Subject: Autonomous tow tractors for our rental fleet

Hello,

We rent handling equipment to warehouses and assembly plants. We need an autonomous tow tractor that pulls trailer trains by itself and that a standing driver can take over. We would take 120 a year. Each unit goes to a new hall every few weeks, and nobody there treats it as their own.

It should tow 3,000 kg at 1.2 m/s on the level, and the same train up ramps of 5%. It works an eight-hour shift with the usual stops, then recharges within two hours from our 24 V, 140 A chargers. Without trailers it must turn round in an aisle of 3.6 m. Doors and goods lifts limit it to 1,950 mm long, 1,200 mm wide and 3,200 mm high, and our tail lifts to 550 kg.

Hirers will not let us change their floors or walls. Goods stand up to 2.5 m high and move daily, and it must still find its way. The halls are dry, so IP20 will do. It has to meet ISO 3691-4.

The trailers have drawbar eyes 40 mm thick with a 30 mm bore, centred 275, 345 or 410 mm above the floor. Coupling by hand is fine.

Drivers weigh up to 120 kg. They need at least 450 mm of standing depth and a floor no higher than 260 mm. People will also misuse it: allow for a 2,000 N snatch from the train, 1,200 N from someone standing on whatever sticks out low down in front, 400 N leaning on the controls, and a 300 N sideways push 1.9 m up.

We understand you have a general machine-building shop, with sheet metal, machining, welding, coating and assembly, and the usual suppliers of castings, forgings, extrusions, plastics, rubber, printed parts, gears, electronics and drives.

Regards,
Fleet purchasing

The designer's answer:

### Grip against the tail lift

The train sets the pull. With a rolling resistance of 2% and a tractor of about 463 kg, the level takes 3,463 × 9.81 × 0.02 = 680 N. The 5% ramp takes 3,463 × 9.81 × 0.07 = 2,380 N. The motor can give that for a short time, but the tyre cannot, so the main problem is weight on the driven wheel under a limit of 550 kg.

I put one driven and steered wheel at the front, under the motor and just ahead of the battery, and two plain wheels at the rear. By my mass estimate the front carries 2,830 N without a rider, of which sprung castors take 120 N. A hard pull at the lowest coupling lifts about 350 N off it, which leaves 0.7 × (2,710 − 350) = 1,650 N at the tyre. Two driven rear wheels would turn as tightly. With the same masses they would grip only 0.7 × (1,710 + 300) = 1,410 N.

Three steel plates, 38 kg together, stand in the nose. They lie ahead of the wheel, so each kilogram adds about 1.14 kg to its load. Taking the full train up 5% would need about 120 kg more there. That makes about 583 kg, over the tail lift's limit, so I stop at 38 kg and report the shortfall.

### Drive, brake and steering

The wheel is 230 mm in diameter. A bought 2 kW, 24 V motor drives it through a 32:1 gearbox, rated at 160 Nm at the wheel with a 500 Nm peak. The level train needs 680 × 0.115 = 78 Nm. A 2.5% ramp needs 176 Nm, which is for short climbs only.

The spring brake is set to 7 Nm. That gives 7 × 32 / 0.115 = 1,950 N at the tyre, below an estimated grip of 2,230 N when braking. The gearbox's friction can raise it to about 2,160 N, so whether the wheel keeps turning and steering has to be tested. With rolling resistance the train stops from 1.2 m/s in about 2,490 J / 2,630 N = 0.95 m on the level. Down 5% the slope takes back 1,700 N, and trailers that roll at 1% leave only 1,950 + 340 − 1,700 = 590 N, a stop of 2,490 / 590 = 4.2 m. Scanner fields that long would meet the level floor at the ramp's foot and halt the train, so a safety-rated slope sensor on the column's tray holds it to 0.6 m/s downhill, which quarters the stop to about 1.1 m. The way run before the brake bites and the scatter of its torque come on top, and must be measured before the scanner fields are set. The limit must stay on until the whole train has passed the ramp's foot, which isn't in the model yet.

The wheel steers 90 degrees each way, so the tractor turns about the middle of its rear axle. Turning it at rest takes roughly 0.7 × 3,190 N × 82 mm / 4 = 46 Nm. The servo motor gives 200 Nm through 200:1, at 90 degrees a second. Its pinion runs on a ring gear, and the slewing ring's seat and the gearheads' bores are machined in one set-up to hold the centres.

On three wheels the tractor's weight resists tipping with about 670 Nm, and the 300 N push at 1.9 m takes 570 Nm. That is too close with a moving rider, so two castors steady the front corners. Their springs are soft, to leave the load on the drive wheel.

### Seeing over the goods

Tape or reflectors would mean changing each hall, so it navigates by lidar. A lidar in the nose would see only today's pallets. I put it on a mast with its beam at about 2,800 mm, clear of goods at 2,500 mm and under the doors.

The mast is two steel tubes of 63.5 × 38.1 × 1.6 mm, tied together, with the leads inside. The sideways push gives 300 × 589 mm = 177 Nm at the foot, or about 21 MPa if each tube bends alone.

Safety scanners at both front corners watch the front and flanks. A pressure-sensitive edge runs round the bumper.

### A drawbar at three heights

One jaw moved up and down would need tools or a second lock. Four fixed jaws at a pitch of 68 mm leave three gaps of 49 mm, centred at 275, 343 and 411 mm. One hand-lifted pin of 25.4 mm serves all three, with a 210 mm stroke. A sprung plunger locks it up or down.

A 2,000 N snatch across a 68 mm span bends the pin by 34 Nm, under 30 MPa even with its milled track. Two posts take the pull of the upper jaws down to a beam between the wheel plates, and carry the mast on top.

### A frame that people stand on

The chassis is laser-cut and bent S235, welded. At 120 a year this needs jigs but no press tools. The bumper is a bent tube on six bars that pass through the side frames, and it unbolts when it is damaged.

Someone standing on a front corner puts 94% of 1,200 N on one side, 527 mm ahead of the front bar. That is 595 Nm on 4,040 mm³, about 147 MPa in the tube. A flat bar across each corner holds up the step.

A lean on the tiller goes from a steel plate inside its grips into a steel tube, a shaft on two bearings, and a beam between the side frames.

### The rider's place

The rider stands between column and deck, on a mat 229 mm above the floor. The tiller's head reaches back over the platform: with 510 mm up to the deck it would leave only about 360 mm, 90 too few. So the platform has 610 mm, and about 460 mm are left at the head, with 10 in hand for the scatter of the welded frame. The mat covers almost the whole platform and detects the rider. The floor rests on four rubber buffers. The column's two front covers are the backrest, so their edges are folded inward where they meet.

The tiller only sends signals. A spring and a detent bring it back to straight ahead.

### Covers

The hood curves two ways, so it is vacuum formed from ABS. Bent sheet could not follow its shoulders. Deck caps, pedestal and tiller shells need bosses and finished rims, so they are injection moulded with 3 mm walls and draft, though 120 a year is few for a mould. Small odd shapes such as the camera pod are sintered from PA12. The side panels, the column's covers and the deck panel are aluminium sheet.

### Battery and leads

The battery holds 24 V × 210 Ah = 5,040 Wh. It stands crosswise behind the knee wall and leaves sideways by its handles. Fuses, contactor and drives sit on a shelf above it, and computers on a tray in the column.

The motor leads hang down the steering axis, where they twist instead of dragging. Signal leads run along the pan and up the column. The mast's leads part at couplers in a box at its foot.

### Building it and getting back in

The chassis is welded and coated first, then takes wheels, castors and the complete drive unit from below. Ballast, hitch and column tray follow. Deck and tiller go in while the bay under the deck is empty, then shelf, hood, battery, floor, side panels, bumper and mast.

For service the hood lifts off round the tiller once the side panels, the grab rail and four screws are off.

### Verdicts

The rear scanner, the loose ballast and the means to keep the downhill limit on until the whole train has passed the ramp's foot are not in the model below yet. All three hold up its release.

- **3,000 kg at 1.2 m/s, level:** met by calculation, at 78 of 160 Nm and 3,190 of 3,200 rpm. A tyre worn by 4 mm needs 3,300 rpm, to be cleared with the motor's maker.
- **3,000 kg up 5%:** missed. At the lowest coupling, grip allows 3,000 kg on 2.5%, or 1,800 kg on 5%. That assumes a friction of 0.7 and has under a tenth in hand, so a pull test must confirm it. For the full train, at least 120 kg of loose ballast has to cross the tail lift separately; its place and the motor's heating are to be worked out.
- **Eight hours:** to be tested. The battery allows an average of 630 W. Towing the full train without a stop takes 816 W at the tyre, so under 6.2 hours. Losses and electronics shorten that; the buyer's share of towing in a shift is needed to size the battery.
- **Recharge:** not shown yet. Full current takes 210 / 140 = 1.5 of the two hours; the taper, the battery's permitted current and its match with the buyer's chargers are to be worked out.
- **3.6 m aisle:** met, the bumper sweeps a circle of 3.43 m.
- **Size:** met, 1,831 × 1,060 × 2,848 mm.
- **550 kg:** met on the estimate of 463 kg; a unit must be weighed.
- **Finding its way over 2.5 m goods:** beam height met; navigation to be tested.
- **Drawbar eyes:** met at all three heights.
- **Standing depth:** met, 610 mm up to the deck and about 460 mm up to the tiller's head.
- **Floor height:** met, 229 mm.
- **Snatch, standing in front and pushing:** pin, bumper tube and mast tubes hold by calculation; welds and the rest of each load path are to be proof-loaded.
- **Rider's weight and leaning on the controls:** to be proof-loaded.
- **IP20:** to be tested.
- **ISO 3691-4:** missed as long as no safety scanner watches the rear; the rest is to be tested.

Four weak spots remain. No safety scanner watches the rear, so reversing is held to 0.3 m/s, for docking and coupling only. That can still crush someone at the hitch, so a third scanner has to watch the rear; how it lets a drawbar in is to be worked out. The lidar sees 122 degrees ahead and 64 astern, because the sides of its head are closed. If that proves too little, the head's cheeks need panes too. The ballast is dead weight on every trip. At 2,848 mm the tractor is too tall for most box lorries, unless the mast is unplugged and its four screws are taken out first. The lorries' inside height has still to be asked of the buyer.

design.py (build123d, millimetres) builds the pieces and their assembly, and ends with product, the parts list, where each made piece names the folder of its shop programs. Its other words: bodies: what moves as one, the first standing still; joins: how the copies of a body hold; joints: a tree, each at 0 in the pose drawn; stops: copies that meet at the end of a range; couples: gears, screws, belts and cables; followers: pushed along until they touch; rolls: how it runs on the floor; springs: their two ends; cables: drawn only; order: each copy with the way it comes from, and how far; show: about six seconds of the product at work; along: threaded on before the wire is fixed; carries: the load of its use; yearly: how many are made in a year; spec: the ratings, loads, sizes and flows of such a product; drives: what moves each axis; tools: tool points with their payload; unit: two parts of one bought reducer or screw. Part 1 of 5:

FILE: design.py
"""Stand-on autonomous tow tractor, 3,000 kg. x forward from the column's rear wall, y to the left, z up from the floor."""

import functools
import math
from typing import NamedTuple

from build123d import *


def sin(angle):
    return math.sin(math.radians(angle))


def cos(angle):
    return math.cos(math.radians(angle))


def tan(angle):
    return math.tan(math.radians(angle))


def polar(radius, angles, centre=(0, 0)):
    return [(centre[0] + radius * cos(a), centre[1] + radius * sin(a)) for a in angles]


def grid(us, vs):
    return [(u, v) for u in us for v in vs]


def shifted(points, du, dv):
    return [(u + du, v + dv) for u, v in points]


def both(value):
    return (-value, value)


def ring(bore, outside, length, inner_edge=0.5, outer_edge=0.5):
    """A turned profile: corners (r, z, chamfer)."""
    return [(bore / 2, 0, inner_edge), (outside / 2, 0, outer_edge), (outside / 2, length, outer_edge), (bore / 2, length, inner_edge)]


# ---------------------------------------------------------------- Stock and holes
THIN, SHEET, STRIP, PANEL, PLATE, THICK, SLAB = 1.9, 3.04, 4.76, 6.35, 7.94, 12.7, 19.05
BEND_R = {THIN: 2, SHEET: 3.2, STRIP: 6}
PITCH = {3: 0.5, 4: 0.7, 5: 0.8, 6: 1, 8: 1.25, 10: 1.5, 12: 1.75}
CLEAR = {3: 3.4, 4: 4.5, 5: 5.5, 6: 6.6, 8: 9, 10: 11, 12: 13.5}
CLINCH = {4: (5.4, 7.9, 2), 5: (6.4, 8.7, 2), 6: (8.7, 11, 4)}  # hole, body, height
BLIND, FINE_THREAD = {5: 12, 6: 14, 8: 18, 12: 24}, (20, 1.5)  # depths of blind threads; the shaft nuts' thread
TAPPING_CLEAR, TAPPING_PILOT, COUNTERSINK = 4.8, 3.3, 18
WALL, DRAFT, BOSS_DRAFT, RIB_T = 3, 2, 0.6, 2  # of the mouldings
CORNER_R, ROOT_R, SHUT_OFF = WALL / 2, 1, 5  # their inside corners, the roots of their ribs and bosses, and the lean at which cavity and core shut on each other
INSERT_HOLE, INSERT_DEPTH, INSERT_BOSS, PILLAR_H = 5, 8.5, 9, 90
PANEL_HOLE, SMALL_PANEL_HOLE = 22.3, 16.2  # IEC 60947-5-1 mounting holes
CABLE_HOLE, CLIP_H = 16, 18  # takes a rubber cable bush; a cable clip's height to the cable
PLUG_HOLE = 20  # passes an RJ45 or M12 plug; in the mast a split bush then closes it round the lead
BEARING_PRESS, BEARING_SLIP = 0.02, 0.02  # on the diameter: outer rings are tight, inner rings slide on and are clamped
HUB_PRESS = 0.04  # P7: a turning outer ring in aluminium stays tight to 65 C, and the cap clamps it

# ---------------------------------------------------------------- Chassis
HALF = 430
INNER = HALF - SHEET
KEEL_Z, STEP_Z, SILL_Z = 50, 95, 174
PAN_Z = KEEL_Z + THIN
SILL_Y = 340
AXLE_X, WHEEL_R = 25, 110
WHEEL_GAP = 6
FENDER_Z, FENDER_R, FENDER_FRONT, FENDER_FRONT_R = 258, 123, 150, 12
WHEEL_PLATE_Y = SILL_Y - PLATE
AXLE_PILOT_D = 20
AXLE_BOLTS = polar(32, (90, 210, 330))
REAR_PLATE_Z, TOW_BEAM, TOW_BEAM_Z = (115, 250, 545), (63.5, 38.1), 190
KNEE_POST, KNEE_END, KNEE_Z, WALL_X = (25.4, 38.1), 897, 962, 888
WALL_Y = INNER + THIN - KNEE_POST[1]
KNEE_DOOR_Y, KNEE_DOOR_Z = 388, (742, 949)
DOOR_MAGNETS, DOOR_STUDS, MAGNET_T = grid(both(366), (762, 929)), grid(both(366), (845,)), 5
GRIP_SLOT = (130, 38)
GRIP_Z, CUP_Z, CUP_DEPTH, CUP_WALL = 885, (868, 921), 26, 3  # a closed cup gives the fingers room behind the slot
SOCKET_AT, SOCKET_BODY, SOCKET_MOUTH = (-265, 820), (60, 72, 44), (56, 26)  # the charge socket, behind the knee door
SOCKET_SCREWS, SOCKET_STUDS = shifted(grid(both(46), (0,)), *SOCKET_AT), grid((45,), both(20))
PANEL_GAP, PANEL_Z = 2.5, 80
PANEL_SCREWS = [(918, 942), (918, 725)]
TONGUE_X, TONGUE_W, TONGUE_Z, PANEL_TILT = (960, 1250), 40, (PANEL_Z - 10, PANEL_Z + 25), 5  # a side panel goes in leaning, and its tongues hook behind the frame
BAND_X, BAND_Z, BAND_R = 857, 1025, 17
BAND_SCREWS = grid(both(190), (992,))
DECK_PLATE_Z = KNEE_Z + SHEET
BULKHEAD_X, SHELF_Z = 1140, 690
FRONT_BAY_X = BULKHEAD_X + SHEET
BATTERY_Z = SILL_Z + SHEET
BATTERY = (1039, 180, 600, 420)  # middle x, thickness, width, height
BATTERY_SCREWS = grid((BATTERY[0] - 60, BATTERY[0] + 60), both(315))
BATTERY_PLUGS = {name: Pos(BATTERY[0] + dx, -BATTERY[2] / 2 - 16, 270) for name, dx in (("main", -60), ("socket", 0), ("dock", 60))}  # on its right end, behind the side panel
PLUG_BODY, PLUG_NOSE, PLUG_POLES, BUS_SOCKET = (56, 32, 80), (48, 24, 30), both(14), (965, -270)
PLUG_GRIP = 0.04
SHELF_REAR_SCREWS, SHELF_FRONT_SCREWS = [(906, -175), (906, 80)], grid((1119,), both(345))
RISER_X = 922  # the cables' way behind the battery
TRUNK_Y, NOSE_LEAD_Y, CLIP_X = tuple(range(132, 253, 24)), (-285, -250, 285), (400, 740)  # their ways along the pan
CONTACT_AT, CONTACT_STUDS, CONTACT_SCREWS = (620, -160), grid((0,), both(25)), grid(both(55), (0,))

# ---------------------------------------------------------------- Hood: each curve is a level line, three arcs and a leaning line
LEAN = 5
TURNS = (20, 68, 90 - LEAN)
DECK_Z = 1072
CROWN = (1190, DECK_Z, 260, 225, 1370)  # x and z where the arcs begin, and their radii
ARCH = (950, BAND_Z, 620, 235, 1150)
SEAM = (900, KNEE_Z, 430, 250, 1000)
HOOD_WALL, HOOD_GAP, HOOD_ROLL, BATTEN_T = 3, 0.5, 75, 10
HOOD_DRAW = 35  # the sheet is drawn, and trimmed, at this angle from upright
HOOD_REAR_X, HOOD_FOOT_Z = 922, 415
NOSE_Z, NOSE_H = 107, 350
NOSE_SCREWS = grid(both(240), (328,))
LIGHT_Z, LIGHT_SCREWS = 265, both(140)
BALLAST_Y, BALLAST_Z, BALLAST_COUNT, BALLAST_BOLTS = 260, (10, 174), 3, grid(both(240), (128,))  # plates behind the lower nose
DECK_FRONT, DECK_Y, DECK_LIP, DECK_GAP = 1325, 205, 48, 2  # the deck panel, which stays when the hood is lifted off round it
WING_X, WING_Y = (995, 1045), 294
HOOD_POSTS = grid((938,), (-205, 0, 205)) + grid((1175,), both(150))  # under the deck panel
HOOD_RIB_X, HOOD_RIB_Y, HOOD_SCREW_Y, GLUE_GAP = (946, 1115), 423, 360, 0.2
HOOD_SCREWS = grid((HOOD_RIB_X[0] - BATTEN_T / 2,), both(HOOD_SCREW_Y))
RESET_AT, GAUGE_AT = (962, 250), (962, 277)
CAP_R, CAP_SEAM, CAP_GROOVE, CAP_DRAFT = 30, 1, 0.8, 3
CAP_BOSSES = grid((900,), (-270, -60, 60, 270))
KEY_AT, BEZEL_FLOOR = (903, -240), 1.6  # the pedestal swings past it with 27 to spare
TILLER_HOLE = 40
RAIL_AT, RAIL_D, RAIL_SLOPE, RAIL_ARM_W = (1282, 1135), 31.75, 43, 56
LAMP_HOLE = (1303, 0)


def curve_end(curve):
    """Where a hood curve runs out into its leaning line."""
    x, z, *radii = curve
    for r, a, b in zip(radii, (0, *TURNS), TURNS):
        x, z = x + r * (sin(b) - sin(a)), z + r * (cos(b) - cos(a))
    return x, z


def lean_x(curve, z):
    x_end, z_end = curve_end(curve)
    return x_end + (z_end - z) * tan(LEAN)


NOSE_R = (lean_x(CROWN, 0) - lean_x(ARCH, 0)) * cos(LEAN) / (1 - cos(HOOD_ROLL))
HOOD_FLAT = INNER - HOOD_GAP - NOSE_R * sin(HOOD_ROLL)
NOSE = Location(Plane((lean_x(CROWN, NOSE_Z), 0, NOSE_Z), x_dir=(cos(LEAN), 0, sin(LEAN)), z_dir=(-sin(LEAN), 0, cos(LEAN))))
DRAW = Plane((0, 0, 0), x_dir=(cos(HOOD_DRAW), 0, -sin(HOOD_DRAW)), z_dir=(sin(HOOD_DRAW), 0, cos(HOOD_DRAW)))

# ---------------------------------------------------------------- Column, hitch and mast
COLUMN_X, COLUMN_Z, COLUMN_R, COLUMN_EDGE_R = 245, 1305, 110, 35
STOP_AT = (160, 1195)
DOOR_Y, DOOR_Z = 405, (800, 1039, 1041, 1225)
OPENING_Y = DOOR_Y - 35
DOOR_FLANGE, DOOR_FLANGE_Y, DOOR_RELIEF = 20, OPENING_Y - 6, 2  # the rider leans on door and cover, whose edges fold into the opening at their seam
DOOR_SCREWS, COVER_SCREWS = grid(both(388), (1060, 1205)), grid(both(388), (818, 1020))
HATCH, HATCH_T = (45, 205, -385, -140), 3
HATCH_SCREWS = [(65, -365), (185, -160)]
POST_Y, POST_X, POST_Z = 127, 100, TOW_BEAM_Z + TOW_BEAM[1] / 2
MAST_SEAT_Z = COLUMN_Z - THIN - PLATE
POST_MID = (POST_Z + MAST_SEAT_Z) / 2
TRAY_SCREWS = grid(both(149), (880, 1155))
HITCH_Y, HITCH_Z = 200, (232, 522)
HITCH_BOLTS = grid(both(170), (262, 492))
PIN_X, PIN_D = -87, 25.4
JAW_PITCH, JAW_COUNT, JAW_Y, JAW_R = 68, 4, 80, 38
JAW_TOP = HITCH_Z[0] + (JAW_COUNT - 1) * JAW_PITCH + SLAB
HITCH_RIB_Y = 112
PIN_STUD, PIN_THREAD, PIN_TIP, STROKE = 20, 17, HITCH_Z[0] - 8 - JAW_TOP, 210
PIN_PROFILE = [(0, PIN_TIP), (PIN_D / 2, PIN_TIP, 4), (PIN_D / 2, 0, 0.5), (6, 0), (6, PIN_STUD, 1.2), (0, PIN_STUD)]
LATCH_Z, LATCH_HOLE = (-SLAB / 2, -SLAB / 2 - STROKE), (7, 6.2)  # the holes that lock the pin down and up
LATCH_D, LATCH_TIP, LATCH_THREAD, LATCH_HEAD, LATCH_STROKE = 6, 7.5, 14, JAW_R + 6, 6  # an index plunger M12, from the pin's axis
DOG_D, KEEPER_Z, TRACK_W, TRACK_FLOOR = 5.5, (9.5, 13.8, 34.5), 6.35, 9.2  # a dog-point screw M8 x 25 runs in a track, and keeps the pin from coming out
TRACK_Z = (LATCH_Z[1] + (TRACK_W - DOG_D) / 2, LATCH_Z[0] + 1)
KEEPER, LATCH = (Plane((0, 0, SLAB / 2), z_dir=(cos(a), sin(a), 0)) for a in (135, -135))  # in the top jaw
KNOB_H, KNOB_RELIEF = 65, (12.5, 4)
KNOB_PROFILE = [(0, 0), (16, 0, 0.5), (16, 40), (22, 46), (22, KNOB_H, 3), (0, KNOB_H)]
BOX_X, BOX_Y, BOX_Z = -122, 105, 1040
BOX_SCREWS = grid(both(120), (1060, 1285))
MAST_X, MAST_DEPTH, MAST_WIDTH, MAST_GAP, TUBE_WALL, LIGHT_WALL = -4, 63.5, 38.1, 50.8, 2.4, 1.6
MAST_Y = (MAST_GAP + MAST_WIDTH) / 2
MAST_Z, HEAD_Z = COLUMN_Z + PANEL, 2735
MAST_BOLTS = grid((50, 145), both(85))
TIE_SIZE, TIE_Z = 25.4, (1668, 2098, 2476)
BRACE_X, BRACE_LEAN, BRACE_DEPTH, BRACE_LENGTH = 140, 12, 44.45, 730
STRUT_X, STRUT_SLOPE, STRUT_D = 0, 46, 9.525
STRUT_LENGTH = ((BRACE_X - STRUT_X) * cos(BRACE_LEAN) - BRACE_DEPTH / 2) / cos(STRUT_SLOPE - BRACE_LEAN)
HEAD_Y, HEAD_LEDGE = 95, 18
HEAD_SIDE = [(74, 0), (74, 20), (42, 113), (-116, 113), (-132, 24), (-132, 0)]
HEAD_LEDGES, LEDGE_SCREWS = (HEAD_SIDE[-1][0] + THIN + HEAD_LEDGE / 2, HEAD_SIDE[0][0] - THIN - HEAD_LEDGE / 2), both(45)
HEAD_SCREWS = grid(HEAD_LEDGES, LEDGE_SCREWS)
MAST_LEAD_X, MAST_LEAD_Z = -14, 1225
VENT_X, VENT_PITCH, VENT_COUNT = -88, 21, 6
LIDAR_X, LIDAR_FEET = 11, [(36, 12), (-36, -12)]
WINDOW, PANE, PANE_T = (170, 34), (184, 46), 2  # the lidar sees 122 degrees ahead and 64 astern; the two scanners give the contours abeam
POD, POD_Y = (-36, 52, -95), -108  # rear, front, bottom; outer face
CAMERA_AT, CAMERA_LEAD_Y = (8, -42), -77
HEAD_LEADS = grid((MAST_LEAD_X,), both(MAST_Y)) + [(CAMERA_AT[0], CAMERA_LEAD_Y)]
POD_SCREWS = [(-27, -80), (43, -80)]

# ---------------------------------------------------------------- Bumper and platform
HOOP_Y, HOOP_X, HOOP_R, HOOP_REAR = 497, 1662, 115, -95
HOOP_W, HOOP_H, HOOP_WALL = 38.1, 50.8, 1.6
HOOP_Z = STEP_Z - SHEET - HOOP_H / 2
EDGE_T = 14
BAR, BAR_PLAY, STEP_Y = 19.05, 0.25, HALF + 4  # room for the scatter and the coats of two weldments
OUTRIGGER_X, OUTRIGGER_Z, OUTRIGGER_REACH = (175, 650, 1120), STEP_Z - SHEET - 1.5 * BAR, (-130, 18)
OUTRIGGER_HOLE = 12.5  # wide, so that the bumper finds its place
LUG_LENGTH = HOOP_Y - HOOP_W / 2 - STEP_Y
LUG_Y = STEP_Y + LUG_LENGTH / 2
EDGE_LEAD_X, EDGE_SLEEVE = 1450, (8.6, HOOP_W + 8)  # a moulded sleeve takes the edge's lead through the hoop
STEP_RIB, STEP_RIB_RUN = (9.525, 38.1), 163  # a bar across each front corner of the hoop, under the scanner
STEP_RIB_LENGTH = STEP_RIB_RUN / cos(45)
SIDES = {"right": -1, "left": 1}
SCANNERS = {name: Location((1501, s * 391, STEP_Z), (0, 0, s * 45)) for name, s in SIDES.items()}
SCANNER_SCREWS, BRACKET_SCREWS, SCANNER_PLUG = grid(both(30), (84,)), grid((62,), both(24)), (26, 0)
SCANNER_PLUG_H = 46
BUFFERS, BUFFER_H = grid((285, 795), both(400)), 20
BEARER, BEARER_Y = 25.4, 412
FLOOR_X, FLOOR_Y, FLOOR_LIP = (249, 865), 426, 28  # the tiller's head takes 150 of this depth
FLOOR_Z, MAT_T = SILL_Z + BUFFER_H + BEARER + STRIP, 5
MAT_LEAD, MAT_GLAND = (325, -200), (11, 14)

# ---------------------------------------------------------------- Rear wheel, measured outward from the wheel plate
AXLE_FLANGE, AXLE_THREAD, AXLE_END, HUB_Z, HUB_D = 12, 13, 85, (14, 86), 194
WHEEL_BEARINGS, BEARING_6205 = (20, 55), (25, 33.6, 52, 15)
CAP_Z, CAP_D, CAP_THREAD, HUB_HOLE_D = WHEEL_BEARINGS[1] + BEARING_6205[3], 148, 11, 24
CAP_SCREWS, HUB_HOLES = polar(60, (0, 120, 240)), polar(52, (40, 80, 160, 200, 280, 320))
JOURNAL_R, HUB_SEAT_R = (BEARING_6205[0] - BEARING_SLIP) / 2, (BEARING_6205[2] - HUB_PRESS) / 2
HUB_FLOOR, AXLE_WASHER = CAP_Z - 0.3, (21, 34, 3)  # the cap bears on the outer rings and clamps them; ISO 7092 under the nut
AXLE_PROFILE = [(0, -7), (9.95, -7, 1), (9.95, 0), (44, 0, 1), (44, AXLE_FLANGE, 1), (16, AXLE_FLANGE), (16, WHEEL_BEARINGS[0], 0.3), (JOURNAL_R, WHEEL_BEARINGS[0]), (JOURNAL_R, CAP_Z - 0.5, 0.5), (10, CAP_Z - 0.5),
                (10, AXLE_END, 1.5), (0, AXLE_END)]
HUB_PROFILE = [(23, HUB_Z[0], 0.5), (HUB_D / 2, HUB_Z[0], 1), (HUB_D / 2, HUB_Z[1], 1), (CAP_D / 2 + 0.5, HUB_Z[1], 1), (CAP_D / 2 + 0.5, HUB_FLOOR), (HUB_SEAT_R, HUB_FLOOR, 1), (HUB_SEAT_R, WHEEL_BEARINGS[0]), (23, WHEEL_BEARINGS[0])]
CAP_PROFILE = [(0, 16), (23, 16), (23, 0, 0.5), (CAP_D / 2, 0, 0.5), (CAP_D / 2, 19, 3), (0, 19)]
SPACER_LENGTH, SLEEVE = WHEEL_BEARINGS[1] - WHEEL_BEARINGS[0] - BEARING_6205[3], (25.35, 31.75)
INNER_SPACER, OUTER_SPACER = ring(*SLEEVE, SPACER_LENGTH), ring(44.4, 50.8, SPACER_LENGTH)

# ---------------------------------------------------------------- Drive unit, about the steering axis
STEER_X, DRIVE_R, DRIVE_W = 1320, 115, 82
DRIVE_PLATE_Z = 299  # the slewing ring's seat, milled into the plate's underside
DRIVE_PLATE_TOP = DRIVE_PLATE_Z + PLATE
DRIVE_PLATE_FOOT, DRIVE_PLATE_HOLE, JIG_HOLES = DRIVE_PLATE_TOP - THICK, 212, grid((1175, 1475), both(165))
SLEW_D, MOTOR_SPIGOT, PILOT_PLAY = 260, (110, 9), 0.04  # all pilots together let a mesh's centres stray by 0.08; its backlash takes up 0.4
RIB_Y, CASTOR_Z, CASTOR_FLANGE, CASTOR_PIVOT = 185, 160, 6, (30, 70)
CASTOR_SHIMS = 2  # one comes out for each 2 mm that the drive tyre wears
CASTOR_PLATE_Z = CASTOR_Z + CASTOR_SHIMS * THIN
CASTOR_AT, CASTOR_R, CASTOR_TRAIL, CASTOR_SCREWS = (1300, 305), 50, 35, grid(both(40), both(40))
SLEW_BOLTS = polar(120, [a + b for a in (60, 180, 300) for b in both(7.5)])
UNIT_BOLTS, FLAG_BOLTS = polar(89, (150, 210, 270)), polar(89, both(30))
WHEEL_BOLTS, BRAKE_SCREWS, TACHO_SCREWS = polar(35, range(18, 360, 72)), polar(54, (0, 120, 240)), polar(33, both(90))
MODULE, RING_TEETH, PINION_TEETH, BACKLASH = 3, 90, 18, 0.15
GEAR_Z, GEAR_W, GEAR_BORE, PINION_Z, PINION_W = 257, 20, 150, 254, 24
PINION_ANGLES, PINION_ORBIT = (128, -128), MODULE * (RING_TEETH + PINION_TEETH) / 2
PINION_BORE, KEY_W, KEY_TOP, KEY_LENGTH = 20, 6, 12.8, 22  # DIN 6885 for a shaft of 20
GEARHEAD_SCREWS, GEARHEAD_PILOT, GEARHEAD_FLANGE = grid(both(28), both(37)), 60, 10
MOTOR_Z, MOTOR_FLANGE_Z, MOTOR_TOP, BRAKE_TOP = 303, 325, 535, 575
INPUT_SPLINE, BRAKE_SPLINE, SPLINE_PLAY = (16, 20, 4), (21, 25, 5), 0.06  # ISO 14, six teeth, a sliding fit: minor and major diameter, a tooth's width
INPUT_Z, BRAKE_DISC_Z = (277, 298), (MOTOR_TOP + 2.3, MOTOR_TOP + 10.7)  # where each is engaged
INPUT_BEARING = (47, 262.2, 274.2)  # of the gearbox's input pinion: diameter, from, to
ENCODER_MAGNET, ENCODER_MAGNET_Z, MAGNET_RECESS = (6, 3), BRAKE_TOP - 4, 0.5  # it stands clear of the steel shaft, which would short its field
LAYSHAFT_Y, HELICAL_RATIO, BEVEL_RATIO = 66, 4, 8
LIMIT_ANGLES, LIMIT_ORBIT = both(98), 154  # the flag reaches a sensor at 93 degrees
SENSOR_H, SENSOR_SEAT, SENSOR_SCREWS = 16, 9, grid(both(14), (0,))
PHASE_STUDS, PHASE_Z = grid((-86,), (-22, 0, 22)), 505
HANGER_X, HANGER_Z, HANGER_Y = (1200, 1358, 1290), 815, 40  # root, web, tip
HANGING_LEADS = grid((STEER_X - 12, STEER_X + 12), (-22, 0, 22))
GEARMOTOR_TOP, ENCODER_TOP, TACHO_TOP = 552, 392, 612
ENCODER_SOCKETS = grid((0,), both(12))  # one for the drive, one for the safety controller
RING_PROFILE, PINION_PROFILE = ring(GEAR_BORE, MODULE * (RING_TEETH + 2), GEAR_W, 1), ring(PINION_BORE, MODULE * (PINION_TEETH + 2), PINION_W, outer_edge=1)

# ---------------------------------------------------------------- Tiller, about its own axis
TILLER_X, TILLER_SLOPE, TILLER_KNEE_Z = 1130, 21, 1180
HOUSING_TOP = DECK_Z - SHEET
HOUSING_Z, SEAT_X, SEAT_Y = DECK_PLATE_Z + THICK, 50, 72
HOUSING_H, HOOD_POST_H = HOUSING_TOP - HOUSING_Z, HOUSING_TOP - DECK_PLATE_Z
HOUSING_SCREWS, HOUSING_PILOT, BEARING_6005 = polar(32, range(0, 360, 90)), (54, 3), (25, 32, 47, 12)
HOUSING_R = (BEARING_6005[2] - BEARING_PRESS) / 2
HOUSING_PROFILE = [(HOUSING_R, -HOUSING_PILOT[1], 0.5), (HOUSING_PILOT[0] / 2, -HOUSING_PILOT[1], 0.5), (HOUSING_PILOT[0] / 2, 0), (40, 0, 1), (40, HOUSING_H, 1), (HOUSING_R, HOUSING_H, 0.5),
                   (HOUSING_R, HOUSING_H - 12), (20.5, HOUSING_H - 12), (20.5, 12), (HOUSING_R, 12)]
SWIVEL_Z, CORE_Z, LEVER_TOP, SHAFT_Z = 1082, 1088, 955, 891
SHAFT_BORE, SHAFT_THREAD, SQUARE, SQUARE_Z = 12, (930, 944), 20.2, (946, LEVER_TOP + 1)  # the bore passes the M8 plug of the tiller's lead
TAIL_D, TAIL_FLAT, TAIL_TOP = 17.9, 8, 928  # the flat drives damper and angle sensor, and clocks the sensor's zero
TILLER_SPACER, BEARING_SPACER = ring(*SLEEVE, HOUSING_Z - LEVER_TOP), ring(*SLEEVE, HOUSING_H - 2 * BEARING_6005[3])
SHAFT_PROFILE = [(SHAFT_BORE / 2, SHAFT_Z + 0.5), (SHAFT_BORE / 2 + 0.3, SHAFT_Z), (TAIL_D / 2, SHAFT_Z, 0.5), (TAIL_D / 2, SHAFT_THREAD[0] - 1), (10, SHAFT_THREAD[0] + 0.5), (10, SQUARE_Z[0]), (JOURNAL_R, SQUARE_Z[0], 1),
                 (JOURNAL_R, HOUSING_TOP), (16, HOUSING_TOP, 0.3), (16, CORE_Z, 0.5), (12.5, CORE_Z), (12.5, 1108, 1), (SHAFT_BORE / 2, 1108)]
CORE_D, CORE_WALL, CORE_R, CORE_END = 31.75, 3.2, 64, 222
CORE_TANGENT = CORE_R * tan((90 - TILLER_SLOPE) / 2)
LEVER_R, LEVER_HALF, PEG_D, PEG_LENGTH, SPRING_X, SPRING_Z = 55, 15, 19.05, KNEE_Z - TAIL_TOP, -215, 933
CAM_R, DETENT_ANGLE, DETENT_DEPTH, DETENT_SLOPE = 28, 40, 2.2, 30  # a notch in the lever's hub holds straight ahead with 2 Nm, 5 N at the grips
BALL_D, PLUNGER_Z, BLOCK_H, BLOCK_GAP = 8, (CAM_R + 0.9, CAM_R + 22.9), 25, 2  # a ball plunger M12 x 22, from the tiller's axis
PLUNGER = Plane((0, 0, LEVER_TOP - THICK / 2), x_dir=(-sin(DETENT_ANGLE), cos(DETENT_ANGLE), 0), z_dir=(cos(DETENT_ANGLE), sin(DETENT_ANGLE), 0))
DAMPER_D, DAMPER_H, DAMPER_EAR = 60, 12, 3  # 1.5 Nm s on 0.3 kg m2 and 4 Nm a radian is 0.7 of critical
SPRING_D, SPRING_WIRE, SPRING_COILS, SPRING_FREE, HOOK_LENGTH = 16, 2, 50, 130, 9.5
ANCHOR_D, ANCHOR_NECK, ANCHOR_END = 8, 5.5, 4  # DIN 1469 C
HOOK_REACH = (ANCHOR_NECK + SPRING_WIRE) / 2
SPRING_LENGTH = -SPRING_X - LEVER_R + 2 * HOOK_REACH
STOP_PEGS = grid((LEVER_HALF + PEG_D / 2,), both(58))
ANGLE_SENSOR_SCREWS, SET_SCREW_Z, SENSOR_HUB_D = grid((62,), both(14)), SHAFT_Z + 17, 26
PEDESTAL = (-286, -126, 72, 1160)  # rear, front, half width, top
PEDESTAL_SCREWS, SWIVEL_TOP = grid((-192,), both(16)), SWIVEL_Z + STRIP
ANTENNA_AT = (-122, -92)
BOOT_FOLDS = [((-120, SWIVEL_TOP), (128, SWIVEL_TOP), 102), ((-120, 1098), (124, 1126), 98), ((-121, 1112), (86, 1160), 87), ((-122, 1128), (40, 1192), 73),
              ((-123, 1146), (-10, 1220), 59), ((-124, 1166), (-58, 1243), 47), ((-126, 1187), (-98, 1259), 39)]  # rear point, front point, half width
HEAD_ROWS = [(121, 33, 33, 33), (155, 37, 36, 35), (190, 44, 42, 41), (230, 50, 44, 45), (270, 51, 43, 46), (310, 50, 40, 46), (350, 48, 38, 46), (385, 46, 38, 44), (412, 43, 35, 40), (432, 37, 28, 32)]  # along, half width, under, over
GRIP_D, SHELL_BOSSES = 32, {170: 32.4, 234: 41.5, 397: 38.5}  # along: depth to the wall
SHELL_SCREWS = grid(SHELL_BOSSES, both(24))
GRIP_PATH, GRIP_R = [(397, 25), (397, 122), (290, 122), (238, 25)], 42
SPINE_W, FORK_X, FORK_Y = 21.5, 140, 31  # a steel plate runs round both grips and forks over the core
CROSS_PINS, CROSS_PIN_D, CROSS_PIN_LENGTH = (152, 208), 6, 60
CORE_HOLES = [(-along * cos(TILLER_SLOPE), TILLER_KNEE_Z + along * sin(TILLER_SLOPE)) for along in CROSS_PINS]
HORN_AT, HORN_D, HORN_Y = (202, 0), 24, 47
BELLY_STROKE, BELLY_CASE = 4, 24.1  # its case stands on the spine
THROTTLE_AT, THROTTLE_CASE, PADDLE_Y = (346, 0), (36, 44, 30), 52
PADDLE_SCREWS, PADDLE_SEAT = grid((0,), both(PADDLE_Y + 7)), -9
TILLER_BOARD_AT, TILLER_BOARD, TILLER_BOARD_HOLES, TILLER_BOARD_Z = (283, 0), (70, 46), grid(both(30), both(18)), -22
BOARD_T = 1.6
TILLER = Pos(TILLER_X, 0, 0)
ARM = TILLER * Location(Plane((0, 0, TILLER_KNEE_Z), x_dir=(-cos(TILLER_SLOPE), 0, sin(TILLER_SLOPE)), z_dir=(sin(TILLER_SLOPE), 0, cos(TILLER_SLOPE))))


# ---------------------------------------------------------------- Electrics
class Unit(NamedTuple):
    """A boxed unit on the shelf or the tray: its place there, its size over the feet, and its terminals (x, y, diameter)."""
    at: tuple
    size: tuple
    terminals: dict

    @property
    def feet(self):
        return grid(both(self.size[0] / 2 - 6), both(self.size[1] / 2 - 8) if self.size[1] > 100 else (0,))


FOOT_T, TERMINAL_H = 4, 12
SHELF = Pos(0, 0, SHELF_Z + PANEL)
TRAY = Location(Plane.YZ.offset(POST_X + PANEL))
SHELF_UNITS = {
    "Fuse": Unit((970, -335), (120, 32, 30), {"in": (-30, 0, 14), "out": (30, 0, 14)}),
    "Steering fuse": Unit((1072, -330), (72, 24, 24), {"in": (-14, 0, 10), "out": (14, 0, 10)}),
    "Contactor": Unit((1065, -268), (106, 66, 80), {"in": (-20, -10, 14), "out": (20, -10, 14), "coil": (-24, 18, 9), "tap": (20, 18, 10)}),
    "Inverter": Unit((1035, -140), (180, 140, 60), {"plus": (45, -52, 14), "minus": (-50, -52, 14), "U": (55, -8, 14), "V": (55, 18, 14), "W": (55, 44, 14), "motor": (10, 50, 12), "bus": (-50, 40, 12), "return": (-20, -40, 10), "off": (-55, 5, 10)}),
    "Steering drive": Unit((1035, 0), (160, 90, 40), {"plus": (-25, -28, 10), "minus": (-50, -28, 10), "motor": (55, 28, 12), "feedback": (30, 28, 10), "angle": (55, -28, 10), "left": (5, 28, 8), "right": (30, -28, 8), "bus": (-50, 28, 10), "off": (-55, 0, 10)}),
    "Converter": Unit((1035, 105), (150, 70, 35), {"in": (40, 0, 12), "out": (-40, 0, 12)}),
    "Junction box": Unit((1040, 245), (170, 150, 30), {name: (x, y, 12) for name, (x, y) in zip(
        ("inverter", "trunk", "lights", "battery", "steering", "deck", "converter", "key", "tiller", "sensor", "spot", "status"), grid((-45, 0, 45), (-54, -18, 18, 54)))}),
    "Stop relay": Unit((955, -262), (96, 76, 40), {"control": (-22, 22, 10), "contactor": (22, -22, 9), "inverter": (0, 22, 9), "steering": (-22, 0, 9), "brake": (22, 22, 9)}),
}
TRAY_UNITS = {
    "Computer": Unit((0, 935), (250, 130, 55), {"supply": (-90, -40, 12), "bus": (-90, 0, 10), "network": (-90, 40, 12), "board": (0, 45, 10), "audio": (90, 40, 8), "feed": (90, -40, 12)}),
    "Safety controller": Unit((-245, 935), (140, 130, 60), {
        "right scanner": (-42, -45, 12), "edge": (-18, -45, 9), "mat": (6, -45, 9), "trunk": (36, -45, 14), "left scanner": (-42, -16, 12), "stop": (-18, -16, 10), "speed": (6, -16, 10), "supply": (40, -12, 12),
        "angle": (6, 14, 10), "bus": (40, 16, 10), "right": (-40, 45, 9), "left": (-15, 45, 9), "network": (15, 45, 10), "slope": (40, 45, 8)}),
    "Slope sensor": Unit((-235, 1037), (80, 50, 30), {"out": (20, 0, 8)}),
    "Radio": Unit((-245, 1120), (140, 90, 35), {"computer": (40, -28, 12), "safety": (15, -28, 10), "lidar": (40, 25, 12), "camera": (10, 25, 12)}),
    "Speaker": Unit((245, 1120), (120, 96, 40), {"in": (-38, -38, 8)}),
}
OUTPUT_BOARD_AT, OUTPUT_BOARD, OUTPUT_BOARD_HOLES, STANDOFF_H = (0, 1110), (110, 70), grid(both(50), both(30)), 8
OUTPUT_PLUGS = {"computer": (-25, -27), "lights": (25, -27)}
TILLER_PLUGS = {"bus": (-30, 0), "throttle": (30, -7), "belly": (-22, 5), "antenna": (-20, 18), "left horn": (19, 19), "right horn": (19, -19)}

STEER = Pos(STEER_X, 0, 0)
HEAD = Pos(MAST_X, 0, HEAD_Z)
WHEELS = {name: Location(Plane((AXLE_X, s * SILL_Y, WHEEL_R), x_dir=(1, 0, 0), z_dir=(0, s, 0))) * Rot(0, 0, 90 + 90 * s) for name, s in SIDES.items()}
CASTORS = {name: Pos(CASTOR_AT[0], s * CASTOR_AT[1], 0) for name, s in SIDES.items()}
GEARHEADS = [STEER * Rot(0, 0, a) * Pos(PINION_ORBIT, 0, 0) for a in PINION_ANGLES]
PINION_PHASE = Rot(0, 0, 180 - 180 / PINION_TEETH)
LIMITS = [STEER * Rot(0, 0, a) * Pos(LIMIT_ORBIT, 0, DRIVE_PLATE_TOP) for a in LIMIT_ANGLES]

X, Y, Z = Vector(1, 0, 0), Vector(0, 1, 0), Vector(0, 0, 1)


# ================================================================ Sketches and features
def level(z):
    return Plane.XY.offset(z)


def side(y):
    """Drawn in x and z; depths go toward -y."""
    return Plane.XZ.offset(-y)


def end(x):
    """Drawn in y and z; depths go toward +x."""
    return Plane.YZ.offset(x)


def point(place, x=0, y=0, z=0):
    return (place * Pos(x, y, z)).position


def way_of(place, x, y, z):
    return point(place, x, y, z) - place.position


def plan(place, points):
    """Where points of a placed piece lie, seen from above."""
    return [tuple(point(place, *p))[:2] for p in points]


def outline(corners):
    """A face through corners (u, v), or (u, v, radius) where one is rounded."""
    spots = [Vector(c[0], c[1]) for c in corners]
    bends = []
    for k, (corner, here) in enumerate(zip(corners, spots)):
        back, on = (spots[k - 1] - here).normalized(), (spots[(k + 1) % len(spots)] - here).normalized()
        radius, half = corner[2] if len(corner) > 2 else 0, back.get_angle(on) / 2
        crown = here + (back + on).normalized() * (radius / sin(half) - radius) if radius else None
        bends.append((here + back * (radius / tan(half)), crown, here + on * (radius / tan(half))))
    with BuildSketch() as sketch:
        with BuildLine():
            for (_, _, last), (first, crown, then) in zip(bends[-1:] + bends, bends):
                if (first - last).length > 1e-6:
                    Line(last, first)
                if crown is not None:
                    ThreePointArc(first, crown, then)
        make_face()
    return sketch.sketch


def folded(line, thickness):
    """The section of a bent sheet that lies to the left of the line. A corner may give its inside radius."""
    spots = [Vector(c[0], c[1]) for c in line]
    lefts = [Z.cross(b - a).normalized() for a, b in zip(spots, spots[1:])]
    near, far = [], []
    for corner, here, before, after in zip(line, spots, lefts[:1] + lefts, lefts + lefts[-1:]):
        there = here + (before + after) * (thickness / (1 + before.dot(after)))
        inside, turn = corner[2] if len(corner) > 2 else BEND_R[thickness], round(before.cross(after).Z, 6)
        near.append((here.X, here.Y, inside + thickness * (turn > 0) if turn else 0))
        far.append((there.X, there.Y, inside + thickness * (turn < 0) if turn else 0))
    return outline(near + far[::-1])


def mirrored(half):
    """A whole outline from its half at positive u."""
    return half + [(-c[0], *c[1:]) for c in reversed(half)]


def chamfered(profile):
    """The points of a turned profile whose corners (r, z, chamfer) are broken."""
    out = []
    for k, corner in enumerate(profile):
        here = Vector(corner[:2])
        others = (profile[k - 1], profile[(k + 1) % len(profile)]) if len(corner) > 2 else ()
        out += [tuple(here + (Vector(o[:2]) - here).normalized() * corner[2])[:2] for o in others] or [corner]
    return out


def turned(profile, mode=Mode.ADD):
    revolve(Plane.XZ * outline(chamfered(profile)), Axis.Z, mode=mode)


def prism(plane, sketch, depth, mode=Mode.ADD):
    extrude(plane * sketch, depth, dir=plane.z_dir, mode=mode)


def boss(plane, points, diameter, length, mode=Mode.ADD):
    with BuildSketch() as circles:
        with Locations(*points):
            Circle(diameter / 2)
    prism(plane, circles.sketch, length, mode)


def drill(plane, points, diameter, depth):
    boss(plane, points, diameter, depth, Mode.SUBTRACT)


def tap(plane, points, size, depth):
    """Blind threads, drilled three pitches deeper."""
    drill(plane, points, size, depth)
    drill(plane, points, round(size - PITCH[size] + 0.01, 1), depth + math.copysign(3 * PITCH[size], depth))


def stub(plane, points, diameter, length, mode=Mode.ADD):
    """Moulded bosses or their holes, which widen from the plane by their draft."""
    with BuildSketch() as circles:
        with Locations(*points):
            Circle(diameter / 2)
    extrude(plane * circles.sketch, abs(length), dir=plane.z_dir * math.copysign(1, length), taper=-BOSS_DRAFT, mode=mode)


def blend(part, radius=ROOT_R):
    """Rounds the edges along which the last feature meets what was there."""
    fillet(part.edges(Select.NEW), radius)


def round_floors(part, plane, radius=ROOT_R):
    """Rounds the floors that the last feature's holes have on the plane."""
    fillet([e for e in part.edges(Select.LAST) if abs(plane.to_local_coords(e.center()).Z) < 0.01], radius)


def insert_bosses(room, plane, points, depth):
    """Taken out of a moulding's room: bosses with a seat for a brass insert, cored down to the wall."""
    stub(plane, points, INSERT_BOSS, depth + 8, Mode.SUBTRACT)
    blend(room)
    boss(plane, points, INSERT_HOLE, INSERT_DEPTH)
    stub(plane.offset(depth), points, INSERT_HOLE - 0.2 - 2 * (depth - 8) * tan(BOSS_DRAFT), 8 - depth)
    round_floors(room, plane.offset(depth))


def rectangle(u0, u1, v0, v1, radius=0):
    return outline([(u0, v0, radius), (u1, v0, radius), (u1, v1, radius), (u0, v1, radius)])


def pad(plane, limits, depth, radius=0, mode=Mode.ADD):
    prism(plane, rectangle(*limits, radius), depth, mode)


def pocket(plane, limits, depth, radius=0):
    pad(plane, limits, depth, radius, Mode.SUBTRACT)


def oval(u, v, half_u, half_v):
    with BuildSketch() as sketch:
        with Locations((u, v)):
            Ellipse(half_u, half_v)
    return sketch.face()


def box_tube(width, height, wall):
    with BuildSketch() as section:
        RectangleRounded(width, height, 2 * wall)
        RectangleRounded(width - 2 * wall, height - 2 * wall, wall, mode=Mode.SUBTRACT)
    return section.sketch


def hood_line(curve, rear, foot, inset=0):
    """All that lies under and behind a hood curve, from x = rear and down to z = foot."""
    x, z, *radii = curve
    z -= inset
    with BuildSketch() as sketch:
        with BuildLine():
            Line((rear, z), (x, z))
            for r, a, b in zip(radii, (0, *TURNS), TURNS):
                arc = [(x + (r - inset) * (sin(c) - sin(a)), z + (r - inset) * (cos(c) - cos(a))) for c in (a, (a + b) / 2, b)]
                ThreePointArc(*arc)
                x, z = arc[-1]
            Polyline((x, z), (x + (z - foot) * tan(LEAN), foot), (rear, foot), (rear, curve[1] - inset))
        make_face()
    return sketch.sketch


def tooth_gaps(teeth):
    """The gaps of an involute gear of 20 degrees, with a tooth on +x."""
    pitch = MODULE * teeth / 2
    base, root, tip = pitch * cos(20), pitch - 1.25 * MODULE, pitch + 1.2 * MODULE
    start = max(base, root)

    def flank(r, hand):
        roll = math.degrees(math.acos(base / max(r, base)))
        half = 90 / teeth + math.degrees(BACKLASH / 2 / pitch + tan(roll) - tan(20)) - roll + 20
        return polar(r, [hand * half])[0]

    with BuildSketch() as gap:
        with BuildLine():
            for hand in both(1):
                Spline(*[flank(start + (tip - start) * k / 5, hand) for k in range(6)])
                if start > root:
                    Line(flank(root, hand), flank(start, hand))
            ThreePointArc(flank(root, -1), (root, 0), flank(root, 1))
            Line(flank(tip, -1), flank(tip, 1))
        make_face()
    with BuildSketch() as gaps:
        with PolarLocations(0, teeth, 180 / teeth):
            add(gap.sketch)
    return gaps.sketch


# ================================================================ Chassis. Its pieces are drawn from the frame's datum, as the welding jig holds them.
def make_side_frame():
    with BuildPart() as part:
        with BuildSketch(Plane.XZ):
            add(hood_line(ARCH, KNEE_END, KEEL_Z))
            add(hood_line(SEAM, KNEE_END - 1, PANEL_Z), mode=Mode.SUBTRACT)
            add(outline([(-FENDER_R, KEEL_Z), (KNEE_END, KEEL_Z), (KNEE_END, SILL_Z), (COLUMN_X, SILL_Z), (COLUMN_X, FENDER_Z), (-FENDER_R, FENDER_Z, FENDER_R)]))
            with Locations((AXLE_X, 0)):
                SlotCenterToCenter(2 * WHEEL_R, 2 * (WHEEL_R + WHEEL_GAP), rotation=90, mode=Mode.SUBTRACT)
            with Locations(*grid(OUTRIGGER_X, (OUTRIGGER_Z + BAR_PLAY,))):  # an outrigger lies on its hole's lower edge
                Rectangle(BAR + 2 * BAR_PLAY, BAR + 2 * BAR_PLAY, mode=Mode.SUBTRACT)
        extrude(amount=SHEET / 2, both=True)
    return part.part


def make_fender():
    with BuildPart() as part:
        section = folded([(FENDER_FRONT, KEEL_Z), (FENDER_FRONT, FENDER_Z, FENDER_FRONT_R), (-FENDER_R, FENDER_Z, FENDER_R - SHEET), (-FENDER_R, KEEL_Z)], SHEET)
        extrude(Plane.XZ * section, (INNER - WHEEL_PLATE_Y) / 2, both=True)
    return part.part


def make_wheel_plate():
    rear, front, top = SHEET - FENDER_R, FENDER_FRONT - SHEET, FENDER_Z - SHEET
    with BuildPart() as part:
        with BuildSketch(Plane.XZ):
            add(outline([(rear, KEEL_Z), (front, KEEL_Z), (front, top, FENDER_FRONT_R), (rear, top, FENDER_R - SHEET)]))
            with Locations((AXLE_X, 0)):  # the stub axle's pilot slides up to the end of this slot
                SlotCenterToCenter(2 * WHEEL_R, AXLE_PILOT_D + 0.1, rotation=90, mode=Mode.SUBTRACT)
            with Locations(*shifted(AXLE_BOLTS, AXLE_X, WHEEL_R)):
                Circle(CLEAR[10] / 2, mode=Mode.SUBTRACT)
        extrude(amount=PLATE / 2, both=True)
    return part.part


def make_rear_plate():
    """The column posts stand in its cut-out, and are welded to the whole height of its two cheeks."""
    bottom, waist, top = REAR_PLATE_Z
    with BuildPart() as part:
        prism(end(0), outline(mirrored([(WHEEL_PLATE_Y, bottom), (WHEEL_PLATE_Y, waist), (260, waist), (HITCH_Y, waist + 90), (HITCH_Y, top, 10)])), PLATE)
        pocket(end(0), (*both(POST_Y + SHEET), POST_Z, top), PLATE)
        drill(end(0), HITCH_BOLTS, CLEAR[12], PLATE)
    return part.part


def make_tow_beam():
    """Takes the drawbar's pull from the rear plate out to the wheel plates."""
    with BuildPart() as part:
        prism(side(WHEEL_PLATE_Y), box_tube(*TOW_BEAM, LIGHT_WALL), 2 * WHEEL_PLATE_Y)
    return part.part


def make_pan():
    with BuildPart() as part:
        pad(level(0), (FENDER_FRONT, FRONT_BAY_X, *both(INNER)), THIN)
        drill(level(0), shifted(CONTACT_STUDS, *CONTACT_AT), 24, THIN)
        drill(level(0), shifted(CONTACT_SCREWS, *CONTACT_AT), CLINCH[6][0], THIN)
    return part.part


def sill(hand):
    with BuildPart() as part:
        line = [(hand * INNER, SILL_Z), (hand * WHEEL_PLATE_Y, SILL_Z), (hand * WHEEL_PLATE_Y, PAN_Z)]
        prism(end(FENDER_FRONT), folded(line[::hand], SHEET), BULKHEAD_X - FENDER_FRONT)
        for x in OUTRIGGER_X:
            pocket(side(HALF), (x - BAR / 2 - BAR_PLAY, x + BAR / 2 + BAR_PLAY, 0, OUTRIGGER_Z + BAR / 2), 2 * HALF)
        drill(level(SILL_Z), [p for p in BUFFERS if p[1] * hand > 0], CLINCH[6][0], -SHEET)
    return part.part


def make_right_sill():
    return sill(-1)


def make_left_sill():
    return sill(1)


def make_battery_floor():
    with BuildPart() as part:
        pad(level(0), (KNEE_END, BULKHEAD_X, *both(INNER)), SHEET)
        for ys in ((-260, -60), (120, 320)):
            pocket(level(0), (RISER_X - 15, RISER_X + 15, *ys), SHEET, 12)
        pocket(level(0), (BATTERY[0] - 55, BATTERY[0] + 55, *both(RIB_Y - 35)), SHEET, 20)
        drill(level(0), BATTERY_SCREWS, CLINCH[6][0], SHEET)
    return part.part


def make_knee_post():
    with BuildPart() as part:
        prism(level(0), box_tube(*KNEE_POST, TUBE_WALL), KNEE_Z - SILL_Z)
    return part.part

def make_knee_wall():
    """Shut behind the knee door, which opens on the charge socket alone."""
    (y, z), (width, height) = SOCKET_AT, SOCKET_MOUTH
    with BuildPart() as part:
        pad(end(0), (*both(WALL_Y), SILL_Z, KNEE_Z), THIN)
        pocket(end(0), (*both(GRIP_SLOT[0] / 2 + CUP_WALL + 0.3), CUP_Z[0] - 0.3, CUP_Z[1] + 0.3), THIN, 8)
        pocket(end(0), (y - width / 2 - 2, y + width / 2 + 2, z - height / 2 - 2, z + height / 2 + 2), THIN, 4)
        drill(end(0), SOCKET_SCREWS, CLEAR[5], THIN)
        drill(end(0), DOOR_STUDS, 7.5, THIN)
    return part.part


def make_grip_cup():
    half, (low, high) = GRIP_SLOT[0] / 2 + CUP_WALL, CUP_Z
    with BuildPart() as part:
        pad(end(0), (*both(half + 10), low - 10, high + 10), -CUP_WALL, 14)
        pad(end(0), (*both(half), low, high), CUP_DEPTH, 8)
        pocket(end(-CUP_WALL), (*both(half - CUP_WALL), low + CUP_WALL, high - CUP_WALL), CUP_DEPTH, 6)
    return part.part


def make_panel_post():
    with BuildPart() as part:
        pad(side(SHEET / 2), (KNEE_END, KNEE_END + 40, BATTERY_Z, KNEE_Z), SHEET)
        drill(side(SHEET / 2), PANEL_SCREWS, CLINCH[6][0], SHEET)
    return part.part


def make_shelf_ledge():
    with BuildPart() as part:
        pad(level(0), (WALL_X + THIN, WALL_X + 34, SHELF_REAR_SCREWS[0][1] - 25, SHELF_REAR_SCREWS[1][1] + 25), SHEET)
        drill(level(0), SHELF_REAR_SCREWS, CLINCH[6][0], SHEET)
    return part.part


def make_bulkhead():
    with BuildPart() as part:
        extrude(Plane.XZ * folded([(FRONT_BAY_X, PAN_Z), (FRONT_BAY_X, SHELF_Z), (BULKHEAD_X - 36, SHELF_Z)], SHEET), INNER, both=True)
        for ys in ((-380, -30), (30, 380)):
            pocket(end(BULKHEAD_X), (*ys, DRIVE_PLATE_TOP + 35, SHELF_Z - 45), SHEET, 30)
        for first, last in (NOSE_LEAD_Y[:2], NOSE_LEAD_Y[2:] * 2):
            pocket(end(BULKHEAD_X), (first - 20, last + 20, PAN_Z + 6, 110), SHEET, 12)
        drill(level(SHELF_Z), SHELF_FRONT_SCREWS, CLINCH[6][0], -SHEET)
    return part.part


def drive_plate_blank(stock):
    """As the laser cuts it, with stock on the diameter of the gearheads' bores."""
    front, flank = lean_x(CROWN, DRIVE_PLATE_TOP), lean_x(ARCH, DRIVE_PLATE_TOP)
    with BuildPart() as part:
        half = [(FRONT_BAY_X, INNER), (flank - 5, INNER), (front, HOOD_FLAT - 20)]
        prism(level(0), outline(half + [(x, -y) for x, y in reversed(half)]), THICK)
        for ys in ((-385, -225), (225, 385)):
            pocket(level(0), (FRONT_BAY_X + 25, flank - 20, *ys), THICK, 30)
        drill(level(0), [(STEER_X, 0)], DRIVE_PLATE_HOLE, THICK)
        drill(level(0), plan(STEER, SLEW_BOLTS), CLEAR[10], THICK)
        drill(level(0), JIG_HOLES, CLEAR[6], THICK)
        for place in GEARHEADS:
            drill(level(0), plan(place, [(0, 0)]), GEARHEAD_PILOT - stock, THICK)
            drill(level(0), plan(place, GEARHEAD_SCREWS), 6, THICK)
        for place in LIMITS:
            drill(level(0), plan(place, SENSOR_SCREWS), 4, THICK)
    return part.part


def make_drive_plate():
    """The slewing ring's seat and the gearheads' bores are cut in one set-up, and so fix the gears' centres."""
    with BuildPart() as part:
        add(drive_plate_blank(0))
        drill(level(0), [(STEER_X, 0)], SLEW_D + PILOT_PLAY, DRIVE_PLATE_Z - DRIVE_PLATE_FOOT)
    return part.part


def make_drive_rib():
    """Reaches down to the pan, so that pan and battery floor take the drive wheel's moment in their planes."""
    with BuildPart() as part:
        prism(side(STRIP / 2), outline([(FRONT_BAY_X, KEEL_Z), (FRONT_BAY_X + 30, KEEL_Z), (1380, CASTOR_Z - 10), (1460, DRIVE_PLATE_FOOT - 25), (1460, DRIVE_PLATE_FOOT), (FRONT_BAY_X, DRIVE_PLATE_FOOT)]), STRIP)
    return part.part


def make_castor_plate():
    with BuildPart() as part:
        pad(level(-PLATE / 2), (*both(62), RIB_Y + STRIP - CASTOR_AT[1], INNER - CASTOR_AT[1]), PLATE)
        drill(level(-PLATE / 2), CASTOR_SCREWS, 8, PLATE)
    return part.part


def make_castor_shim():
    with BuildPart() as part:
        pad(level(0), (*both(52), *both(52)), THIN, 8)
        drill(level(0), CASTOR_SCREWS, CLEAR[8], THIN)
        drill(level(0), [(0, 0)], 70, THIN)
    return part.part


def make_ballast_plate():
    """Lies ahead of the drive wheel, which so gains more than its weight."""
    with BuildPart() as part:
        pad(end(0), (*both(BALLAST_Y), *BALLAST_Z), -SLAB, 10)
        drill(end(0), BALLAST_BOLTS, CLEAR[8], -SLAB)
    return part.part


def make_lower_nose():
    """Drawn upright, with the inside of its flat front at x = 0."""
    reach = NOSE_R * tan(HOOD_ROLL / 2)
    corner = HOOD_FLAT + 0.8 + reach
    tip = (-reach * sin(HOOD_ROLL), corner + reach * cos(HOOD_ROLL))
    with BuildPart() as part:
        prism(level(0), folded([(*tip, 0), (0, corner, NOSE_R), (0, -corner, NOSE_R), (tip[0], -tip[1], 0)], SHEET), NOSE_H)
        drill(end(0), NOSE_SCREWS, TAPPING_CLEAR, SHEET)
        drill(end(0), BALLAST_BOLTS, CLEAR[8], SHEET)
        drill(end(0), grid(LIGHT_SCREWS, (LIGHT_Z,)), CLINCH[4][0], SHEET)
        drill(end(0), [(100, LIGHT_Z)], 10, SHEET)
    return part.part


def make_deck_plate():
    rear = BAND_X + SHEET
    half = [(rear, 400), (BAND_X + 17, 400), (BAND_X + 29, INNER), (1130, INNER), (TILLER_X + 85, 90, 30)]
    with BuildPart() as part:
        extrude(Plane.XZ * folded([(rear, BAND_Z - 6), (rear, KNEE_Z), (TILLER_X + 90, KNEE_Z)], SHEET), INNER, both=True)
        prism(level(KNEE_Z), outline(half + [(x, -y, *r) for x, y, *r in reversed(half)]), BAND_Z - KNEE_Z, Mode.INTERSECT)
        drill(end(rear), BAND_SCREWS, CLINCH[6][0], SHEET)
        drill(level(KNEE_Z), [(TILLER_X, 0)], TILLER_HOLE, SHEET)
        drill(level(KNEE_Z), [KEY_AT], CABLE_HOLE, SHEET)
        drill(level(KNEE_Z), [(TILLER_X + SPRING_X, 0)], ANCHOR_D, SHEET)
        drill(level(KNEE_Z), plan(TILLER, HOUSING_SCREWS) + HOOD_POSTS + HOOD_SCREWS, CLEAR[5], SHEET)
        drill(level(KNEE_Z), plan(TILLER, ANGLE_SENSOR_SCREWS), CLINCH[4][0], SHEET)
        drill(level(KNEE_Z), CAP_BOSSES, CLEAR[4], SHEET)
        for ys in ((-380, -170), (170, 380)):
            pocket(level(KNEE_Z), (950, 1100, *ys), SHEET, 30)
    return part.part


def make_deck_beam():
    """Takes a lean on the tiller out to the side frames."""
    with BuildPart() as part:
        prism(side(INNER), box_tube(*KNEE_POST[::-1], TUBE_WALL), 2 * INNER)
    return part.part


def make_tiller_seat():
    with BuildPart() as part:
        pad(level(0), (*both(SEAT_X), *both(SEAT_Y)), THICK, 5)
        drill(level(0), [(0, 0)], HOUSING_PILOT[0] + 0.3, THICK)
        drill(level(0), HOUSING_SCREWS, CLEAR[5], THICK)
    return part.part


def make_lead_hanger():
    """Holds the traction motor's leads over the steering axis."""
    root, web, tip = HANGER_X
    with BuildPart() as part:
        extrude(Plane.XZ * folded([(root, DECK_PLATE_Z), (web, DECK_PLATE_Z), (web, HANGER_Z), (tip, HANGER_Z)], SHEET), HANGER_Y, both=True)
        drill(level(HANGER_Z), HANGING_LEADS, CABLE_HOLE, -SHEET)
    return part.part


def rail_arm_blank():
    with BuildPart() as part:
        with BuildSketch(Plane.XZ):
            with Locations(Pos(*RAIL_AT) * Rot(0, 0, RAIL_SLOPE) * Pos(-130, 0)):
                SlotCenterToCenter(260, RAIL_ARM_W)
            add(hood_line(ARCH, KNEE_END, KEEL_Z), mode=Mode.SUBTRACT)
        extrude(amount=PLATE / 2, both=True)
    return part.part


def rail_arm(hand):
    with BuildPart() as part:
        add(rail_arm_blank())
        with Locations(Plane((RAIL_AT[0], hand * PLATE / 2, RAIL_AT[1]), z_dir=(0, hand, 0))):
            CounterSinkHole(CLEAR[8] / 2, COUNTERSINK / 2, counter_sink_angle=90)
    return part.part


def make_right_rail_arm():
    return rail_arm(-1)


def make_left_rail_arm():
    return rail_arm(1)


def make_grab_rail():
    with BuildPart() as part:
        boss(side(INNER), [(0, 0)], RAIL_D, 2 * INNER)
        tap(side(INNER), [(0, 0)], 8, BLIND[8])
        tap(side(-INNER), [(0, 0)], 8, -BLIND[8])
        tap(level(RAIL_D / 2), [(0, 0)], 6, -BLIND[6])
    return part.part


def make_outrigger():
    """About its screw. It passes through side frame and sill, and the bumper rests on it."""
    with BuildPart() as part:
        pad(level(-BAR / 2), (*both(BAR / 2), *OUTRIGGER_REACH), BAR)
        drill(level(-BAR / 2), [(0, 0)], OUTRIGGER_HOLE, BAR)
    return part.part


def make_bumper_lug():
    with BuildPart() as part:
        pad(level(-BAR / 2), (*both(BAR / 2), *both(LUG_LENGTH / 2)), BAR)
        drill(level(-BAR / 2), [(0, 0)], 8, BAR)
    return part.part


# ================================================================ Column
def make_column_shell():
    radius, tongue = COLUMN_R - THIN, HALF - COLUMN_R - 8
    with BuildPart() as part:
        prism(level(150), folded([(COLUMN_X, HALF), (0, HALF, radius), (0, -HALF, radius), (COLUMN_X, -HALF)], THIN), COLUMN_Z - 150)
        prism(side(HALF), outline([(0, 0), (COLUMN_X, 0), (COLUMN_X, COLUMN_Z, COLUMN_EDGE_R), (0, COLUMN_Z)]), 2 * HALF, Mode.INTERSECT)
        for ys in ((-HALF, -tongue), (tongue, HALF)):
            pocket(end(0), (*ys, 0, FENDER_Z), COLUMN_X)
        drill(side(HALF), [STOP_AT], PANEL_HOLE, 2 * HALF)
        drill(end(0), HITCH_BOLTS, CLEAR[12], THIN)
        drill(end(0), BOX_SCREWS, CLINCH[5][0], THIN)
        drill(end(0), grid(both(MAST_Y), (MAST_LEAD_Z,)), PANEL_HOLE, THIN)  # the mast's couplers
    return part.part


def make_column_front():
    y, radius = HALF - THIN, COLUMN_R - THIN
    with BuildPart() as part:
        extrude(Plane.XZ * folded([(COLUMN_X, SILL_Z), (COLUMN_X, COLUMN_Z, COLUMN_EDGE_R - THIN), (THIN, COLUMN_Z)], THIN), y, both=True)
        prism(level(0), outline([(COLUMN_X, y), (THIN, y, radius), (THIN, -y, radius), (COLUMN_X, -y)]), COLUMN_Z, Mode.INTERSECT)
        face = end(COLUMN_X - THIN)
        for ys in ((-HALF, -INNER), (INNER, HALF)):
            pocket(face, (*ys, 0, FENDER_Z), THIN)
        pocket(face, (*both(OPENING_Y), DOOR_Z[0] + 30, DOOR_Z[3] - 20), THIN, 15)
        drill(face, DOOR_SCREWS + COVER_SCREWS, CLINCH[5][0], THIN)
        pocket(level(COLUMN_Z), (HATCH[0] + 15, HATCH[1] - 15, HATCH[2] + 35, HATCH[3] - 35), -THIN, 15)
        drill(level(COLUMN_Z), HATCH_SCREWS, CLINCH[5][0], -THIN)
        drill(level(COLUMN_Z), MAST_BOLTS, CLEAR[10], -THIN)
    return part.part


def make_column_post():
    """Stands on the tow beam, and backs the hitch. Its holes are alike from both ends, so that it serves either side."""
    half = MAST_SEAT_Z - POST_MID
    with BuildPart() as part:
        prism(level(-half), folded([(THIN, POST_Y), (POST_X, POST_Y), (POST_X, POST_Y + 38)], SHEET), 2 * half)
        drill(end(POST_X), [(y, s * (z - POST_MID)) for y, z in TRAY_SCREWS if y > 0 for s in both(1)], CLINCH[6][0], -SHEET)
    return part.part


def make_mast_seat():
    with BuildPart() as part:
        pad(level(0), (THIN, 165, *both(POST_Y + 12)), PLATE)
        drill(level(0), MAST_BOLTS, 8, PLATE)
    return part.part
